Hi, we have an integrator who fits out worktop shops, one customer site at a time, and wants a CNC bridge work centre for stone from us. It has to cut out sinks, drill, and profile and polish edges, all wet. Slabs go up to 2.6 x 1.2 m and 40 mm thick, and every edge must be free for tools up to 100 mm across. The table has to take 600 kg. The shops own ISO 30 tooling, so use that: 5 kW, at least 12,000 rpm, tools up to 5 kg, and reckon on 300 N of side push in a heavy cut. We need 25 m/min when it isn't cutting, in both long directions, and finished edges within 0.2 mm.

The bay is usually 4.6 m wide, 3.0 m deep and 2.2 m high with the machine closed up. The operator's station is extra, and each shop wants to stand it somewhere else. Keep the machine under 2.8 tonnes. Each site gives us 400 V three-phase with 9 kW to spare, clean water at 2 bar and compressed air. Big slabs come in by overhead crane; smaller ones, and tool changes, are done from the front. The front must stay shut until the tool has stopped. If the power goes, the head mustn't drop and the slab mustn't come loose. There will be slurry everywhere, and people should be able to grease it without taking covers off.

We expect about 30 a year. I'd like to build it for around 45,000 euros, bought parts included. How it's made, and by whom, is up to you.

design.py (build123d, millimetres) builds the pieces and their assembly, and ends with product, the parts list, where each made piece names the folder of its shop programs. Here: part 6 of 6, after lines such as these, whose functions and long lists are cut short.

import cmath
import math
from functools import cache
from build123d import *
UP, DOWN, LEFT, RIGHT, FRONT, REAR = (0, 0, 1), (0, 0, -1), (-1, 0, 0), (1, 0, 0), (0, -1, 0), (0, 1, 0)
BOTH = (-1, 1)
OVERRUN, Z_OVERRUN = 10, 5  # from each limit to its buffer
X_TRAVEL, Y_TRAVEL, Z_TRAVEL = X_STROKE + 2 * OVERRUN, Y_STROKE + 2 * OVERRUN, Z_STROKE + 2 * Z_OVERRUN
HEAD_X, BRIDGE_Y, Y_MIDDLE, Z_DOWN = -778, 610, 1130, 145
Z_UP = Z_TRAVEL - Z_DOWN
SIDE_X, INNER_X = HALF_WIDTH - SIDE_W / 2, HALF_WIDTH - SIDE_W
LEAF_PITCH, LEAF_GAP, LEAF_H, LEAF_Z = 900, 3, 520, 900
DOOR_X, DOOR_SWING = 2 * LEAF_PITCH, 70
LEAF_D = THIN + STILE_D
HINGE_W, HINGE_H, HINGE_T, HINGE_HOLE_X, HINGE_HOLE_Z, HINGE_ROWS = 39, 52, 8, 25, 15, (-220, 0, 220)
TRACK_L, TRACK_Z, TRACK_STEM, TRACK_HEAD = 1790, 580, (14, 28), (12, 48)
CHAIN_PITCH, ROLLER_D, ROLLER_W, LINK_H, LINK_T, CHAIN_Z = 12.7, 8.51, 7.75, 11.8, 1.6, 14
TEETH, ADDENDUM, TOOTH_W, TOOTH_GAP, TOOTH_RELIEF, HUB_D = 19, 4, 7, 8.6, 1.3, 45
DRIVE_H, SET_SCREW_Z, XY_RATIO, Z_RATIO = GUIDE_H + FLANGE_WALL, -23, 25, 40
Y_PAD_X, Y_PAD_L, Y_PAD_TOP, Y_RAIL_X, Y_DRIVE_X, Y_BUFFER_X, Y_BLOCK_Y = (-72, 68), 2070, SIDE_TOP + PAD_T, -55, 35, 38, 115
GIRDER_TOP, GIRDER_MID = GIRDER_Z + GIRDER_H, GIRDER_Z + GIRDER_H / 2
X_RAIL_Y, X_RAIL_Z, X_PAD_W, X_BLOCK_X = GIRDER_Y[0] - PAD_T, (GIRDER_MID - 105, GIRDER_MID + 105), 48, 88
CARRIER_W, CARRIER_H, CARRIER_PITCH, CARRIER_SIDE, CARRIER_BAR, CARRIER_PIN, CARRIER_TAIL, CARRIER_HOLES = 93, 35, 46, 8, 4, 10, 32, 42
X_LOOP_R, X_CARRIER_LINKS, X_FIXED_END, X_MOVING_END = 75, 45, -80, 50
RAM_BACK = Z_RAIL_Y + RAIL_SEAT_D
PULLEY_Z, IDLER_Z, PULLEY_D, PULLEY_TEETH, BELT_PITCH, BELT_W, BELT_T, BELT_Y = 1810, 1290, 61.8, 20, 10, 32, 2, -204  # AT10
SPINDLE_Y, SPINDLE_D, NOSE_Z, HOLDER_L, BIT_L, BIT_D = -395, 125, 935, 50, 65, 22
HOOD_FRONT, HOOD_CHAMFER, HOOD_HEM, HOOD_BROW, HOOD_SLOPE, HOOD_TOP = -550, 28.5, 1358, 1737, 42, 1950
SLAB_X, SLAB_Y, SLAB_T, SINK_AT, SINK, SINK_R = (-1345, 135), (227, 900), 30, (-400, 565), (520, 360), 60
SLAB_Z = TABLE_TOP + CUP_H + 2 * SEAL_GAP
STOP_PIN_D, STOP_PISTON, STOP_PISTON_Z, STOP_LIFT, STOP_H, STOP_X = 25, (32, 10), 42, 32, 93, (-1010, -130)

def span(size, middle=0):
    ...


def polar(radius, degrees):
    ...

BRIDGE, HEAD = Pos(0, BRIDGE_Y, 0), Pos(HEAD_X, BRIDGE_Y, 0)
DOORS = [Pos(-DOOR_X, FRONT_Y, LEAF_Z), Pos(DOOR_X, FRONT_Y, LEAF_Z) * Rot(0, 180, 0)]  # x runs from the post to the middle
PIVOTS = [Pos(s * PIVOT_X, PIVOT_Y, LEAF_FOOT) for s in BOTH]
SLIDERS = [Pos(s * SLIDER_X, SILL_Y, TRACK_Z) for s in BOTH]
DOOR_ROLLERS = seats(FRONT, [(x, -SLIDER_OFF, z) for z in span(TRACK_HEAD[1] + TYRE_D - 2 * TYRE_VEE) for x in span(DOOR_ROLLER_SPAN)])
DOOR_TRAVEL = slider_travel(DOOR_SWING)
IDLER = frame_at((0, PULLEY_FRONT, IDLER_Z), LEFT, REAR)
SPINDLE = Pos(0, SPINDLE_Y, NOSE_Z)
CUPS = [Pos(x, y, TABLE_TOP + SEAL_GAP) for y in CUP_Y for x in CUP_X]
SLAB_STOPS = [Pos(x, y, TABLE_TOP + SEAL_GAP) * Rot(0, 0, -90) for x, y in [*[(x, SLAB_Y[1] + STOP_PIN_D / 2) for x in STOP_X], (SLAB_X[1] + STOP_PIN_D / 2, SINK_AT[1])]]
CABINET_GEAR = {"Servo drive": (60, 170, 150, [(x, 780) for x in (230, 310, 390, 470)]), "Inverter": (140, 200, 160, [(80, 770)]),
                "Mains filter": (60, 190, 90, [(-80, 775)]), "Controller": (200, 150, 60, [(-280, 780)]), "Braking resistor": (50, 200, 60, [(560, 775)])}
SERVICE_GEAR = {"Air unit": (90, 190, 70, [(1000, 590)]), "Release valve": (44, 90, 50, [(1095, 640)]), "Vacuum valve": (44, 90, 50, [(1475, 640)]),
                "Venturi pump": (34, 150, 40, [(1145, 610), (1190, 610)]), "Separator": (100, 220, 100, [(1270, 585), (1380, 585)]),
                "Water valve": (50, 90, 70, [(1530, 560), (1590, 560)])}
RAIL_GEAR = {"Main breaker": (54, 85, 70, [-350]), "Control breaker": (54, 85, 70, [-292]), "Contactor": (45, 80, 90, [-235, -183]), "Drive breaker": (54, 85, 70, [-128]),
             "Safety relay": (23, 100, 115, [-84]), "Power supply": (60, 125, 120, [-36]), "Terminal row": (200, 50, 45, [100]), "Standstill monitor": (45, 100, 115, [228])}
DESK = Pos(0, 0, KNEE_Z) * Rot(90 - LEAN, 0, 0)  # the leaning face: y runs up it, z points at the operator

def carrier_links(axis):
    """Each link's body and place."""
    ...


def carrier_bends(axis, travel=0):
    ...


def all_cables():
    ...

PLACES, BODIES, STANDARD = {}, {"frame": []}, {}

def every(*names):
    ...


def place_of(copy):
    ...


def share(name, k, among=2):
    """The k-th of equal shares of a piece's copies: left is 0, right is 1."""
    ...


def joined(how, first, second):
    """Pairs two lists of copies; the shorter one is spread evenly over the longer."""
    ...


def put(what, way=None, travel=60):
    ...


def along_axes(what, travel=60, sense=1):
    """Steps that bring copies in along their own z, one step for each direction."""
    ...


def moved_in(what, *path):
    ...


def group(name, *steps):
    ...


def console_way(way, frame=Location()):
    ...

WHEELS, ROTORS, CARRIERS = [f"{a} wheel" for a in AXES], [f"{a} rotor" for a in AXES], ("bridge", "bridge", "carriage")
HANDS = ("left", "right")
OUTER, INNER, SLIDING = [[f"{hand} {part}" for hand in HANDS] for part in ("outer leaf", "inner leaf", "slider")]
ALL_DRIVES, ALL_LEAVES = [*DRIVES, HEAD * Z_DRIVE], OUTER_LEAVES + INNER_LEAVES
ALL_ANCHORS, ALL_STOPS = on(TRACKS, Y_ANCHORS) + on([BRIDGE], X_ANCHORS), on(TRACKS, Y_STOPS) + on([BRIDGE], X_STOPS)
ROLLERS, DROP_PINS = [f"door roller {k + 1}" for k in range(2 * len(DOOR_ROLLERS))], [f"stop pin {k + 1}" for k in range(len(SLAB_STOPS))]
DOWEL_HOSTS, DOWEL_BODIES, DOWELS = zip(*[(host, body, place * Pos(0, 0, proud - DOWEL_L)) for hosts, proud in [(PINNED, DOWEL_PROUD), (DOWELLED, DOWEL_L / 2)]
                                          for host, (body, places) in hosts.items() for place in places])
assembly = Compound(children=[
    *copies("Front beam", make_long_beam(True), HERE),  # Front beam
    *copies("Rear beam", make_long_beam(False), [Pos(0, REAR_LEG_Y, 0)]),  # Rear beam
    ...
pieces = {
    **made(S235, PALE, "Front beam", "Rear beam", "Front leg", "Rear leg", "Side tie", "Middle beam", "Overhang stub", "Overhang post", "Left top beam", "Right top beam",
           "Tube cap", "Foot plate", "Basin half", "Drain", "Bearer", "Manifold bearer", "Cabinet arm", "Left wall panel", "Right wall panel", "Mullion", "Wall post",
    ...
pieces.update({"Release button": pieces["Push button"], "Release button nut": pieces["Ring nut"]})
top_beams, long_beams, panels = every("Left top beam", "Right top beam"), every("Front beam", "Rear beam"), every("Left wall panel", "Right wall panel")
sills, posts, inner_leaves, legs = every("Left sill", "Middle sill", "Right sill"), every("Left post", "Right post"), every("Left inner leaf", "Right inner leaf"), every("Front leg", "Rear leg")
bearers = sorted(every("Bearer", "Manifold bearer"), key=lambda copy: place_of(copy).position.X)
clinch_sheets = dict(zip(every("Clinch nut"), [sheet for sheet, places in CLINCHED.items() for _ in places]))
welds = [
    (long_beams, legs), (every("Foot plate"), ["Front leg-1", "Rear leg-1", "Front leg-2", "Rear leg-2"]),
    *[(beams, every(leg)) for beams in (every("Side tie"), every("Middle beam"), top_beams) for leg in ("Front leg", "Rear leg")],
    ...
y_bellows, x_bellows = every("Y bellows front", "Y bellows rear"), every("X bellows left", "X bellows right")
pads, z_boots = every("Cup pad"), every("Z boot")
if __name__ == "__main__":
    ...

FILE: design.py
    # Screws in tapped holes get thread-locking compound, which also seals those that enter a tube in the wet.
    joins = [
        *[join for first, second in welds for join in joined("weld", first, second)],
        *joined("glue", ["Table-1"], every("Bearer", "Manifold bearer")),  # bedded in epoxy mortar
        *joined("glue", pads, every("Suction cup")), *joined("glue", every("Cup seal"), every("Suction cup")),
        ["Lid gasket-1", "Cabinet lid-1", "glue"],
        *joined("glue", every("Window gasket"), every("Outer leaf") + inner_leaves), *joined("glue", every("Window gasket"), every("Window")),
        # The bellows' ends are bonded and sealed with polyurethane
        *joined("glue", y_bellows, [f"Bellows frame-{n}" for n in (1, 3, 2, 4)]), *joined("glue", y_bellows, ["Apron-2", "Apron-3", "Apron-1", "Apron-4"]),
        *joined("glue", x_bellows, every("Bulkhead")), *joined("glue", x_bellows, every("Wing")),
        *joined("glue", z_boots, ["Carriage foot-1"]), *joined("glue", z_boots, ["Ram floor-1"]),
        *joined("press", every("Pivot bush"), every("Pivot block")),
        *joined("press", every("Girder dowel"), every("Saddle")), *joined("press", every("Dowel"), DOWEL_HOSTS),  # m6 in H7: a drive fit that only locates
        *joined("press", every("Bearing outer ring"), ["Idler pulley-1"]), *joined("press", every("Standoff"), ["Gear plate-1"]),
        *[[nut, f"{sheet}-1", "press"] for nut, sheet in clinch_sheets.items()], *joined("press", every("Earth stud"), every("Gear plate", "Cabinet lid")),
        *joined("clamp", every("Reducer input", "Z reducer input"), every("Motor rotor", "Z motor rotor")),
        *joined("clamp", every("Spindle cap"), ["Spindle housing-1"]),
        ["Spindle shaft-1", "Tool holder-1", "clamp"],  # the sprung ball gripper draws the holder into its taper
        *joined("snap", every(*RAIL_GEAR), ["Mounting rail-1"]),
        # At work, 0.8 bar of vacuum presses each of these faces on with 630 N
        *joined("rests", pads[::2] + every("Slab stop"), ["Table-1"]), *joined("rests", ["Slab-1"], pads[1::2]),
        *joined("rests", every("Keyboard", "Mouse"), ["Console shelf-1"]),
    ]

    def drive_steps(k):
        """Reducer, sprocket and motor of the k-th chain drive go onto their plate."""
        n = k + 1
        return [put([f"Reducer {part}-{n}" for part in ("case", "output", "input")], UP, 80), *along_axes(share("Reducer screw", k, 4)), put(f"Sprocket-{n}", DOWN),
                *along_axes([f"Set screw-{n}"], 14), put([f"Motor case-{n}", f"Motor rotor-{n}"], UP), *along_axes(share("Motor screw", k, 4), 180), *along_axes([f"Hub screw-{n}"])]

    def dowel_steps(*hosts):
        return along_axes([dowel for dowel, host in zip(every("Dowel"), DOWEL_HOSTS) if host in hosts], 20)

    def distributor_steps(k):
        return along_axes([every("Saddle distributor", "Head distributor")[k]], 20) + along_axes(share("Distributor screw", k, 3))

    def hinge_steps(k, way):
        """The k-th row of three hinges."""
        return [*[put(list(pair), way) for pair in zip(share("Hinge pin leaf", k, 6), share("Hinge eye leaf", k, 6))], *along_axes(share("Hinge screw", k + 6, 12))]

    def window_steps(k):
        return [put(f"Window gasket-{k + 1}", REAR), put(f"Window-{k + 1}", REAR), *[step for part in ("screw", "washer", "nut") for step in along_axes(share(f"Window {part}", k, 4))]]

    def clinched(sheet, *more):
        """A sheet with its self-clinching nuts pressed in."""
        return group(sheet.lower(), put(sheet), *along_axes([nut for nut in clinch_sheets if clinch_sheets[nut] == sheet], 10), *more)

    def earth_steps(*numbers):
        fasteners = every("Earth nut", "Earth screw")
        return [step for n in numbers for copy in (f"Earth lock washer-{n}", f"Earth lug-{n}", fasteners[n - 1]) for step in along_axes([copy], 20)]

    SIDEWAYS, blocks = (LEFT, RIGHT), every("Guide block")
    frame_order = [
        put("Front beam"), *[put(f"Front leg-{k + 1}", way) for k, way in enumerate(SIDEWAYS)], put(every("Side tie", "Middle beam"), REAR), put("Rear leg", REAR), put("Rear beam", REAR, 160),
        put("Foot plate", DOWN), put("Overhang stub", REAR), put("Overhang post", REAR), put("Basin half-1", UP, 700), put("Basin half-2", UP, 700), *along_axes("Drain", sense=-1),
        put("Sill bracket", FRONT), put("Kerb", UP), put(top_beams, UP), put(every("Tube cap")[::2], FRONT), put(every("Tube cap")[1::2], REAR), put(every("Y pad", "Front bellows end", "Rear bellows end"), UP),
        *[put(share("Hinge pad", k), way) for k, way in enumerate(SIDEWAYS)], put(bearers, UP), *along_axes("Bearer cap"), put("Cabinet arm", REAR),
        group("rear wall", put("Mullion"), *map(put, panels, SIDEWAYS), put("Wall lug", UP), *map(put, every("Wall post"), SIDEWAYS), put(every("Wall post cap", "Mullion cap"), UP), put("Wall rail", RIGHT, 3700)),
        put("@rear wall", UP, 800), *along_axes("Wall rail screw"), put("Levelling foot", DOWN, 120), put("Levelling nut", UP, 95), *along_axes(every("Beam grommet") + every("Grommet")[:2], 20),
        *[step for k, way in enumerate(SIDEWAYS) for step in
          (group(f"flap {k + 1}", put(f"Side flap-{k + 1}"), put(f"Flap drip-{k + 1}", SIDEWAYS[1 - k]), *hinge_steps(k + 4, way), *along_axes(share("Flap nut", k))), put(f"@flap {k + 1}", way), *along_axes(share("Hinge screw", k + 4, 12)))],
        *along_axes("Flap screw"), *earth_steps(3, 4),
    ]
    axes_order = [
        *dowel_steps(*every("Y pad")), put("Y rail", UP), *along_axes("Y rail screw"), put(share("Chain guide", 0), UP), *along_axes("Chain guide screw"), *map(put, every("Y chain"), SIDEWAYS),
        moved_in([blocks[0], blocks[3]], (0, -600, 0), (0, 0, 150)), moved_in(blocks[1:3], (0, -370, 0), (0, 0, 150)),
        *[step for k, saddle in enumerate(every("Saddle")) for step in (
            group(f"saddle {k + 1}", put(saddle), *dowel_steps(saddle), put(share("Y striker", k), DOWN), *along_axes(share("Striker screw", k, 3))), put(f"@saddle {k + 1}", UP, 100))],
        *along_axes("Y block screw"), put(["Apron-2", "Apron-3"], UP, 100), put(["Apron-1", "Apron-4"], UP, 100), *along_axes("Apron screw"),
        group("girder", put("Girder"), put(every("Girder foot", "Bellows ledge"), DOWN), put("X pad", FRONT), put("Chain pad", UP), put("Bulkhead", UP, 330), *along_axes("Cover stud"),
              put("Tray stool", UP), put("Left X tray", UP), put("Right X tray", UP)),
        put("@girder", UP, 300), *along_axes("Girder bolt"), put("Girder dowel", UP), *along_axes("Bulkhead grommet", 20), *earth_steps(5, 6),
        *[step for k in (0, 1) for step in (group(f"Y drive {k + 1}", put(f"Drive plate-{k + 1}"), *drive_steps(k)), moved_in(f"@Y drive {k + 1}", (BOTH[k] * 14, 0, 0), (0, 0, 100)))],
        *along_axes("Drive plate screw"), *map(put, every("Skirt"), SIDEWAYS),
        *[step for k in (0, 1) for step in (group(f"inner skirt {k + 1}", put(f"Inner skirt-{k + 1}"), *distributor_steps(k)), put(f"@inner skirt {k + 1}", SIDEWAYS[1 - k]))], *along_axes("Skirt screw"),
        *dowel_steps(*every("X pad", "Girder")), put("X rail", FRONT), *along_axes("X rail screw"), put(share("Chain guide", 1), UP), *along_axes("X guide screw"), put("X chain", FRONT),
        moved_in(blocks[5:8:2], (-1050, 0, 0), (0, -150, 0)), moved_in(blocks[4:8:2], (-880, 0, 0), (0, -150, 0)),
        *[moved_in(anchor, tuple(round(v * 50) for v in Plane(place).x_dir), (0, 0, 100)) for anchor, place in zip(every("Chain anchor"), ALL_ANCHORS)],
        # Each chain is drawn to 2500 N, more than the rated thrust, so that neither side of the sprocket goes slack.
        *along_axes(every("Anchor screw", "X anchor screw")), *along_axes("Tension nut", 22), put(every("Buffer block")[:4], UP), put(every("Buffer block")[4:], FRONT), *along_axes("Buffer block screw"),
        group("X drive", put("Motor shelf"), *drive_steps(2)),
        group("idler", put("Idler pulley"), put(["Bearing outer ring-1", "Bearing inner ring-1"], FRONT), put("Idler pin", FRONT, 100), put("Bearing spacer", REAR, 90),
              put(["Bearing outer ring-2", "Bearing inner ring-2"], REAR), put("Idler spacer", REAR)),
        group("carriage", put("Carriage"), *dowel_steps("Carriage-1"), put("X striker", REAR), *along_axes(share("Striker screw", 2, 3)),
              put("@X drive", REAR), *along_axes("Motor shelf screw"), put("@idler", FRONT), put("Idler washer", REAR), put("Idler nut", REAR),
              put("X chain arm", REAR), *along_axes("Chain arm screw"), put("Junction box", REAR), *along_axes("Junction screw"), *earth_steps(7, 8)),
        put("@carriage", FRONT, 200), *along_axes("X block screw"), *along_axes("Hex spacer", 20),
        *[step for k in (0, 1) for step in (group(f"riser {k + 1}", put(f"Riser-{k + 1}"), put(blocks[8 + 2 * k:10 + 2 * k], FRONT), *along_axes(share("Z block screw", k), 80)), put(f"@riser {k + 1}", FRONT))],
        *along_axes("Riser screw", 90), put("Carriage foot", DOWN), *along_axes("Carriage foot screw"), *along_axes("Buffer", 20), *along_axes("Home switch"), *along_axes("Switch screw"),
        put(every("Z reducer case", "Z reducer output", "Z reducer input"), REAR, 80), *along_axes(share("Reducer screw", 3, 4)),
        put(every("Z motor case", "Z motor rotor"), REAR), *along_axes(share("Motor screw", 3, 4), 220), *along_axes(["Hub screw-4"]),
        put("Drive pulley", FRONT), put("Shaft washer", FRONT), *along_axes("Pulley screw"), {**put("Belt"), "in_place": "threaded"}, *along_axes("Belt tension screw", 100),
        put("Belt plate", FRONT, 100), put("Belt block", FRONT, 100), *along_axes("Belt clamp screw"),
        put(every("Gas spring tube", "Gas spring rod"), UP), *[moved_in(wing, (s * 60, 0, 0), (0, -5, 0), (0, 0, 16), (0, -200, 0)) for wing, s in zip(every("Wing"), BOTH)],
        *along_axes("Wing screw"), *along_axes("Laser"), *along_axes("Laser screw"),
        group("ram", put("Ram"), *dowel_steps("Ram-1"), put("Z rail", REAR), *along_axes("Z rail screw"), put("Spindle cradle", FRONT), *along_axes("Cradle screw")), put("@ram", UP, 900),
        put("Crown", UP, 80), *along_axes("Crown screw", 80), put("Gas spring nut", UP), put("Stop dog", REAR, 700), *along_axes("Dog screw", 700), *along_axes("Belt block screw"),
        put(every("Spindle housing", "Spindle shaft"), FRONT, 100), put("Spindle cap", FRONT, 80), *along_axes("Spindle cap screw", 80), put("Ram floor", DOWN, 80), *along_axes("Ram floor screw"),
        put(z_boots, REAR), *along_axes(every("Motor plug", "Spindle plug"), 20), put("Nozzle", DOWN), put("Hose tee", FRONT), *along_axes("Tee screw"), *earth_steps(9),
        group("ram cover", put("Ram cover"), put("Ram cover side", RIGHT), put("Release button", RIGHT), put("Release button nut", LEFT)),
        put("@ram cover", FRONT, 260), *along_axes("Ram cover screw"), put("Tool holder", DOWN, 80), put("Finger bit", DOWN, 30),
    ]
    services_order = [
        put("Table", FRONT, 1400), put("Manifold", UP), *along_axes("Manifold screw"), *along_axes(every("Vacuum tap", "Manifold plug", "Manifold fitting"), 20),
        *map(clinched, ("Cabinet shell", "Cabinet left end", "Cabinet right end", "Service panel")), clinched("Gear plate", put([*every("Standoff"), "Earth stud-1"], FRONT)),
        group("cabinet", put("@cabinet shell"), put("@gear plate", REAR, 280), put("@cabinet left end", LEFT), put("@cabinet right end", RIGHT)), put("@cabinet", REAR, 300),
        put("@service panel", UP), moved_in("Cabinet bolt", (0, 0, 60), (0, 300, 0)), *along_axes(every(*CABINET_GEAR, *SERVICE_GEAR, "Mounting rail"), 260), *along_axes("Unit screw"),
        *along_axes(every(*RAIL_GEAR), 260), *earth_steps(1), put("Interface board", REAR, 260), *along_axes("Board screw"),
        *along_axes(every("Outlet filter", "Filter fan", "Entry plate", "Isolator")), *along_axes(every("Fan screw", "Entry screw") + ["Ring nut-5"]),
        group("lid", put("Cabinet lid"), put("Earth stud-2", REAR), put("Lid gasket", FRONT), put("Lid spacer", FRONT), *earth_steps(2)), put("@lid", REAR), *along_axes("Lid screw"),
        *[step for k, way in enumerate(SIDEWAYS) for step in
          (group(f"cover {k + 1}", put(f"Cover wrap-{k + 1}"), put(f"Cover back-{k + 1}", REAR), put(f"Cover end-{k + 1}", way), *[put("Y chain arm", way)][:k]), put(f"@cover {k + 1}", way, 160))], *along_axes("Cover screw"),
        put("Y tray", RIGHT), *along_axes("Y tray screw"),
        # Each link's cheeks are sprung over the pins of the one before it
        *[group(f"{axis} cable chain", put(f"Fixed bracket-{n}"), *[{**put(link), "in_place": "opened"} for link in (*every(f"{axis} link"), f"Moving bracket-{n}")])
          for n, axis in enumerate("YX", 1)],
        moved_in("@Y cable chain", (0, 0, 40), (150, 0, 0)), moved_in("@X cable chain", (0, 0, 5), (-170, 0, 0), (0, 0, 35), (0, 400, 0)),
        *along_axes(every("Fixed end screw", "Moving end screw")), *along_axes("Chain end nut", 12),
        group("head guard", put("Head guard"), *distributor_steps(2)), moved_in("@head guard", (0, 14, 0), (300, 0, 0), (0, 0, 250)), *along_axes("Guard screw"),
        put("Bellows frame", UP, 100), *along_axes("Bellows screw"), put(y_bellows, UP, 100), put(x_bellows, FRONT, 200),
        group("hood", put("Hood roof"), *map(put, every("Hood side"), SIDEWAYS), put("Hood front", FRONT)), put("@hood", UP, 650), *along_axes("Hood screw"),
    ]
    guards_order = [
        group("sill", put("Left sill"), put("Middle sill", RIGHT), put("Right sill", RIGHT), put("Sill bar", REAR), *map(put, every("Gutter end"), SIDEWAYS), put("Gutter dam", UP),
              put(every("Door stop", "Door switch"), UP), *along_axes("Door switch screw"), put(every("Door stop nut", "Door switch nut"), DOWN, 14)),
        moved_in("@sill", (0, 0, 40), (0, -200, 0)), *along_axes("Sill screw"),
        *[step for k, way in enumerate(SIDEWAYS) for step in (group(f"post {k + 1}", put(posts[k]), put(f"Stile-{3 * k + 1}", REAR), put(f"Post cap-{k + 1}", UP)), put(f"@post {k + 1}", way, 250))],
        *along_axes("Post screw"), put(["Stop collar-1", "Stop head-1"], FRONT), put("Button plate", FRONT), put("Push button", FRONT), put(every("Ring nut")[:4], REAR),
        put("Door track", FRONT), *along_axes("Track screw"),
        *[put([hub, tyre], UP if place_of(hub).position.Z > TRACK_Z else DOWN, 20) for hub, tyre in zip(every("Roller hub"), every("Roller tyre"))],
        put("Slider", FRONT, 80), *along_axes("Roller screw"),
        *[step for k in (0, 1) for step in (
            group(INNER[k], put(inner_leaves[k]), put([f"Handle stile-{k + 1}", f"Pivot block-{k + 1}"], REAR), put(f"Pivot bush-{k + 1}", DOWN), *window_steps(k + 2),
                  *[put("Door baffle", REAR), *along_axes("Baffle screw"), *along_axes("Baffle nut")] * k,
                  put(f"Handle-{k + 1}", FRONT), *along_axes(share("Handle screw", k)), *hinge_steps(k + 2, REAR)), put(f"@{INNER[k]}", UP), moved_in(f"Pivot screw-{k + 1}", (0, 0, 50), (0, 80, 0), (0, 0, 500)),
            group(OUTER[k], put(f"Outer leaf-{k + 1}"), put([*share("Stile", k)[1:], f"Door keeper-{k + 1}"], REAR), put(f"Door tongue-{k + 1}", UP), *along_axes(share("Tongue screw", k)),
                  *window_steps(k), *hinge_steps(k, FRONT)), put(f"@{OUTER[k]}", FRONT),
            *along_axes(share("Hinge screw", k, 12) + share("Hinge screw", k + 2, 12)))],
    ]
    loading = (0, 800, 0), (0, 0, 900)  # lowered behind the bridge, and brought forward under it
    work_order = [
        *[step for k, cup in enumerate(every("Suction cup")) for step in (
            group(f"cup {k + 1}", put(cup), *along_axes([f"Cup {part}-{2 * k + n}" for part in ("seal", "pad") for n in (1, 2)] + every("Cup fitting")[2 * k:2 * k + 2])), moved_in(f"@cup {k + 1}", (0, 0, 3), *loading))],
        *[step for k, stop in enumerate(zip(every("Slab stop"), every("Stop pin")), len(CUPS)) for step in (
            group(stop[0].lower(), put(list(stop)), *along_axes(every("Cup fitting")[2 * k:2 * k + 2])), moved_in(f"@{stop[0].lower()}", (0, 0, 135), *loading))],
        moved_in("Slab", (0, 0, 20), *loading),
    ]
    forward, backward, off_desk = console_way(FRONT), console_way(REAR), console_way(UP, DESK)
    through_back = (0, 0, 150), [300 * v for v in backward]
    console_order = [
        group("console", put("Console floor"), *[put(side, console_way(way)) for side, way in zip(every("Console side"), SIDEWAYS)], put("Console face", forward, 600), put("Console shelf", forward, 350),
              put("Console plinth", backward, 460), put("Console bar", backward), *[put([f"Castor fork-{k}", f"Castor wheel-{k}"], DOWN) for k in range(1, 5)], *along_axes(["Grommet-3"], 20),
              moved_in(every("Computer", "Console terminals"), *through_back), moved_in("Computer screw", *through_back), put(every("Screen case", "Screen glass"), off_desk), *along_axes("Screen nut", 20),
              put(["Stop collar-2", "Stop head-2"], off_desk), put(every("Selector", "Twin button"), off_desk), *along_axes(every("Ring nut")[5:]),
              put("Console back", backward), *along_axes("Console screw")), put("@console", forward, 300), put(every("Keyboard", "Mouse"), UP),
    ]

    def hinge(name, on_body, moves, place, **more):
        return {"name": name, "type": "hinge", "on": on_body, "moves": moves, "at": list(place.position), "axis": list(Plane(place).z_dir), **more}

    def slide(name, on_body, moves, at, axis, ends):
        return {"name": name, "type": "slide", "on": on_body, "moves": moves, "at": list(at), "axis": list(axis), "range": list(ends)}

    def link_hinges(axis, on_body):
        """A link bends from straight, less a little play, to the chain's least radius."""
        links, most = carrier_links(axis), 2 * math.degrees(math.asin(CARRIER_PITCH / 2 / X_LOOP_R))
        return [hinge(body, before, body, links[body] * Rot(90, 0, 0), limp=True, range=[-bend - (before != on_body), most + 0.1 - bend])
                for before, (body, bend) in zip([on_body, *links], carrier_bends(axis).items())]

    def tool_path(*moves):
        steps, state, here, clock = [], {}, Vector(), 0
        for *place, seconds in moves:
            way = Vector(place) - Vector(TIP) - here
            count = math.ceil(max(abs(way.X), abs(way.Y), 1) / (CARRIER_PITCH / 2))
            for _ in range(count):
                here, clock = here + way / count, clock + seconds / count
                pose = {**dict(zip("XYZ", here)), "spindle": 900 * clock}
                for axis in "XY":
                    drawn = carrier_bends(axis)
                    pose.update([(link, bend - drawn[link]) for link, bend in carrier_bends(axis, round(pose[axis], 4)).items()][:-1])
                changes = {joint: round(value, 4) for joint, value in pose.items() if round(value, 4) != state.get(joint, 0)}
                state.update(changes)
                steps.append({"move": changes, "seconds": round(seconds / count, 3), "steady": count > 1})
        return steps

    TIP = (HEAD_X, BRIDGE_Y + SPINDLE_Y, NOSE_Z - HOLDER_L - BIT_L)
    X_RANGE, Y_RANGE, Z_RANGE = span(X_TRAVEL, -HEAD_X), span(Y_TRAVEL, Y_MIDDLE - BRIDGE_Y), (-Z_DOWN, Z_UP)
    SINK_X, SINK_Y = [span(size - 2 * SINK_R, middle) for size, middle in zip(SINK, SINK_AT)]
    SINK_PATH = [(SINK_X[i] + u, SINK_Y[k] + v) for n, (i, k) in enumerate([(1, 0), (1, 1), (0, 1), (0, 0)]) for u, v in [polar(SINK_R - BIT_D / 2 - 1, 90 * n + a) for a in (-90, -45, 0)]]
    CUT_Z, CLEAR_Z = SLAB_Z - 3, TIP[2] + Z_UP - Z_OVERRUN
    CHAIN_TURN, BELT_TURN = 360 / (TEETH * CHAIN_PITCH), 360 / (PULLEY_TEETH * BELT_PITCH)  # degrees a millimetre
    motors = list(zip(every("Motor case", "Z motor case"), every("Motor rotor", "Z motor rotor")))

    product = {
        "name": "Three-axis bridge CNC work centre for stone",
        "yearly": 30,
        "pieces": pieces,
        "bodies": BODIES,
        "joins": joins,
        "joints": [
            slide("Y", "frame", "bridge", (SIDE_X + Y_RAIL_X, BRIDGE_Y, Y_PAD_TOP + 15), REAR, Y_RANGE),
            slide("X", "bridge", "carriage", (HEAD_X, BRIDGE_Y + X_RAIL_Y - 15, GIRDER_MID), RIGHT, X_RANGE),
            slide("Z", "carriage", "ram", (HEAD_X, BRIDGE_Y + RAM_BACK + 15, GIRDER_MID), UP, Z_RANGE),
            hinge("spindle", "ram", "spindle", HEAD * SPINDLE),
            *[hinge(body, carrier, body, drive) for bodies in (WHEELS, ROTORS) for body, carrier, drive in zip(bodies, (*CARRIERS, "carriage"), ALL_DRIVES)],
            hinge("idler", "carriage", "idler", HEAD * IDLER),
            *[joint for k, (hand, door) in enumerate(zip(HANDS, DOORS)) for joint in (
                hinge(f"{hand} door", "frame", OUTER[k], door * Pos(0, -HINGE_T) * Rot(180, 0, 0), range=[0, DOOR_SWING]),
                hinge(f"{hand} fold", OUTER[k], INNER[k], door * Pos(LEAF_PITCH, LEAF_D + HINGE_T)),
                slide(f"{hand} slider", "frame", SLIDING[k], SLIDERS[k].position, SIDEWAYS[k], (-1, DOOR_TRAVEL)))],
            *[hinge(body, SLIDING[k // len(DOOR_ROLLERS)], body, place) for k, (body, place) in enumerate(zip(ROLLERS, PLACES["Roller tyre"]))],
            *[{**slide(body, "frame", body, stop.position + (0, 0, STOP_H), UP, (0, STOP_LIFT)), "holds_by": "load"} for body, stop in zip(DROP_PINS, SLAB_STOPS)],
            *link_hinges("Y", "frame"), *link_hinges("X", "bridge"),
        ],
        "loops": [
            *[{"between": [INNER[k], SLIDING[k]], "at": list(PIVOTS[k].position + (0, 0, 10)), "axis": list(UP)} for k in (0, 1)],
            *[{"between": [list(carrier_links(axis))[-1], body], "at": list(place.position), "axis": list(Plane(place).y_dir)}
              for axis, body, place in zip("YX", ("bridge", "carriage"), PLACES["Moving bracket"])],
        ],
        "stops": [
            {"joint": "Y", "at": Y_RANGE[0], "between": ["Y striker-3", "Buffer-3"]}, {"joint": "Y", "at": Y_RANGE[1], "between": ["Y striker-4", "Buffer-4"]},
            {"joint": "X", "at": X_RANGE[0], "between": ["X striker-1", "Buffer-5"]}, {"joint": "X", "at": X_RANGE[1], "between": ["X striker-2", "Buffer-6"]},
            {"joint": "Z", "at": Z_RANGE[0], "between": ["Crown-1", "Buffer-8"]}, {"joint": "Z", "at": Z_RANGE[1], "between": ["Stop dog-1", "Buffer-7"]},
            *[{"joint": body, "at": end, "between": [f"Stop pin-{n}", f"Slab stop-{n}"]} for n, body in enumerate(DROP_PINS, 1) for end in (0, STOP_LIFT)],
            *[stop for n, hand in enumerate(HANDS, 1) for stop in ({"joint": f"{hand} door", "at": 0, "between": [f"Door keeper-{n}", f"Door switch-{n}"]},
                                                                 {"joint": f"{hand} door", "at": DOOR_SWING, "between": [f"Slider-{n}", f"Door stop-{n}"]})],
        ],
        "couples": [
            {"follows": WHEELS[0], "drive": "Y", "ratio": -CHAIN_TURN, "between": ["Sprocket-1", "Y chain-1"]},
            {"follows": WHEELS[1], "drive": "Y", "ratio": CHAIN_TURN, "between": ["Sprocket-2", "Y chain-2"]},
            {"follows": WHEELS[2], "drive": "X", "ratio": CHAIN_TURN, "between": ["Sprocket-3", "X chain-1"]},
            {"follows": WHEELS[3], "drive": "Z", "ratio": -BELT_TURN, "between": ["Drive pulley-1", "Belt plate-1"], "belt": "Belt-1"},  # the plate is clamped to one run of the belt
            {"follows": "idler", "drive": WHEELS[3], "between": ["Idler pulley-1", "Drive pulley-1"], "belt": "Belt-1"},
            *[{"follows": rotor, "drive": wheel, "ratio": ratio, "between": [sun, carrier], "unit": True} for rotor, wheel, ratio, sun, carrier in
              zip(ROTORS, WHEELS, (XY_RATIO, XY_RATIO, XY_RATIO, Z_RATIO), every("Reducer input", "Z reducer input"), every("Reducer output", "Z reducer output"))],
        ],
        # X and Y: 3.2 N m at 3000 rpm and 94%, through 25:1 on a radius of 38.4; the reducers' 170 N m set the peaks.
        # Z: 40:1 on 31.8 would give 3780 N; the amplifier's current is limited to what the belt's ten teeth in mesh bear.
        # Spindle: wound for stone, 8 N m up to 6000 rpm (5 kPa of shear on its rotor of 70 x 210), and 5 kW from there on, which is 3.5 N m at top speed.
        "drives": [
            *[{"joint": axis, "by": list(motor), "rated": 1950, "peak": 4400, "speed": 480} for axis, motor in zip("YYX", motors)],
            {"joint": "Z", "by": list(motors[3]), "rated": 2300, "peak": 2300, "speed": 250, "brake": True},
            {"joint": "spindle", "by": ["Spindle housing-1", "Spindle shaft-1"], "rated": 8, "peak": 10, "speed": 13800 * 6},
        ],
        "tools": [{"on": "Tool holder-1", "at": list(TIP), "payload_kg": 5}],
        "slings": [*[[name, "frame", "bridge"] for name in y_bellows], *[[name, "bridge", "carriage"] for name in x_bellows], *[[name, "carriage", "ram"] for name in z_boots]],
        # 400 V three-phase, 20 A: mains lead (5 x 4 mm2), isolator, main breaker, filter, two contactors in series; then the inverter (13 A),
        # and through the 10 A breaker the four servo drives (3 A, 9 A peak). Earth: 6 mm2 to cabinet, lid, frame, bridge, carriage and ram.
        # 24 V, 20 A: the power supply, on the 6 A breaker ahead of the contactors, feeds controller (0.8 A), the logic of all five drives (2 A), safety relay,
        # standstill monitor, door locks (0.7 A), interface board (1.5 A), fan, sensors, lasers and console (5 A).
        # Left Y, right Y, X and Z motors with their encoders: drives 1 to 4, one orange hybrid lead each (4 x 1.5 mm2 and pairs), on keyed M23 plugs.
        # Z brake: relay K1 of the interface board, fed through the safety relay; its pair runs in the Z lead. Water valves: K2 and K3; slab vacuum off: K5.
        # Tool release: K4, fed through the standstill monitor, so that no fault of board or controller opens the gripper while the spindle turns.
        # Spindle: inverter, orange lead (4 x 1.5 mm2). Clamp sensors, thermistor, release button, lasers and Z home: junction box, grey lead, controller.
        # X and Y home switches, air pressure, vacuum and water flow switches: their own leads to the controller.
        # Both stop buttons and the contacts of both door locks lie in two channels on the safety relay. At a stop the drives brake at once, the spindle's 4.9 kJ going into
        # the braking resistor in 2 s; after 3 s the relay takes safe torque off on all five drives, opens the contactors and drops the Z brake. Vacuum and gripper hold.
        # The locks' solenoids are fed through the safety relay's off contact, the standstill monitor and the post's top button: without power, or while the spindle turns, the doors stay locked.
        # The post's middle button is the stop for loading and tool changes: its two NC contacts lie in the relay's channels too. The lowest button resets the relay.
        "cables": all_cables(),
        "order": [*frame_order, *axes_order, *services_order, *guards_order, *console_order, *work_order],
        "show": [
            *tool_path((*TIP[:2], CUT_Z, 0.4), (SLAB_X[1], TIP[1], CUT_Z, 1.2), (SLAB_X[1], TIP[1], CLEAR_Z, 0.4), (*SINK_PATH[-1], CLEAR_Z, 0.8), (*SINK_PATH[-1], CUT_Z, 0.4),
                       *[(*point, CUT_Z, 0.05 if k % 3 else 0.4) for k, point in enumerate(SINK_PATH)], (*SINK_PATH[-1], CLEAR_Z, 0.4), (750, 1000, CLEAR_Z, 1.4)),
            {"move": {"left door": DOOR_SWING - 5, "right door": DOOR_SWING - 5}, "seconds": 1.2},
        ],
        "carries": [{"on": ["Table-1"], "newtons": 6000}],
        "spec": {"grams": 2535000, "size": [None, None, HOOD_TOP], "volts": 400, "watts": 9000,
                 "flows": [{"of": "water", "bar": 2, "in": [*TIP[:2], NOSE_Z + 525], "out": [*TIP[:2], TIP[2] + 3], "bore": 4}]},
    }
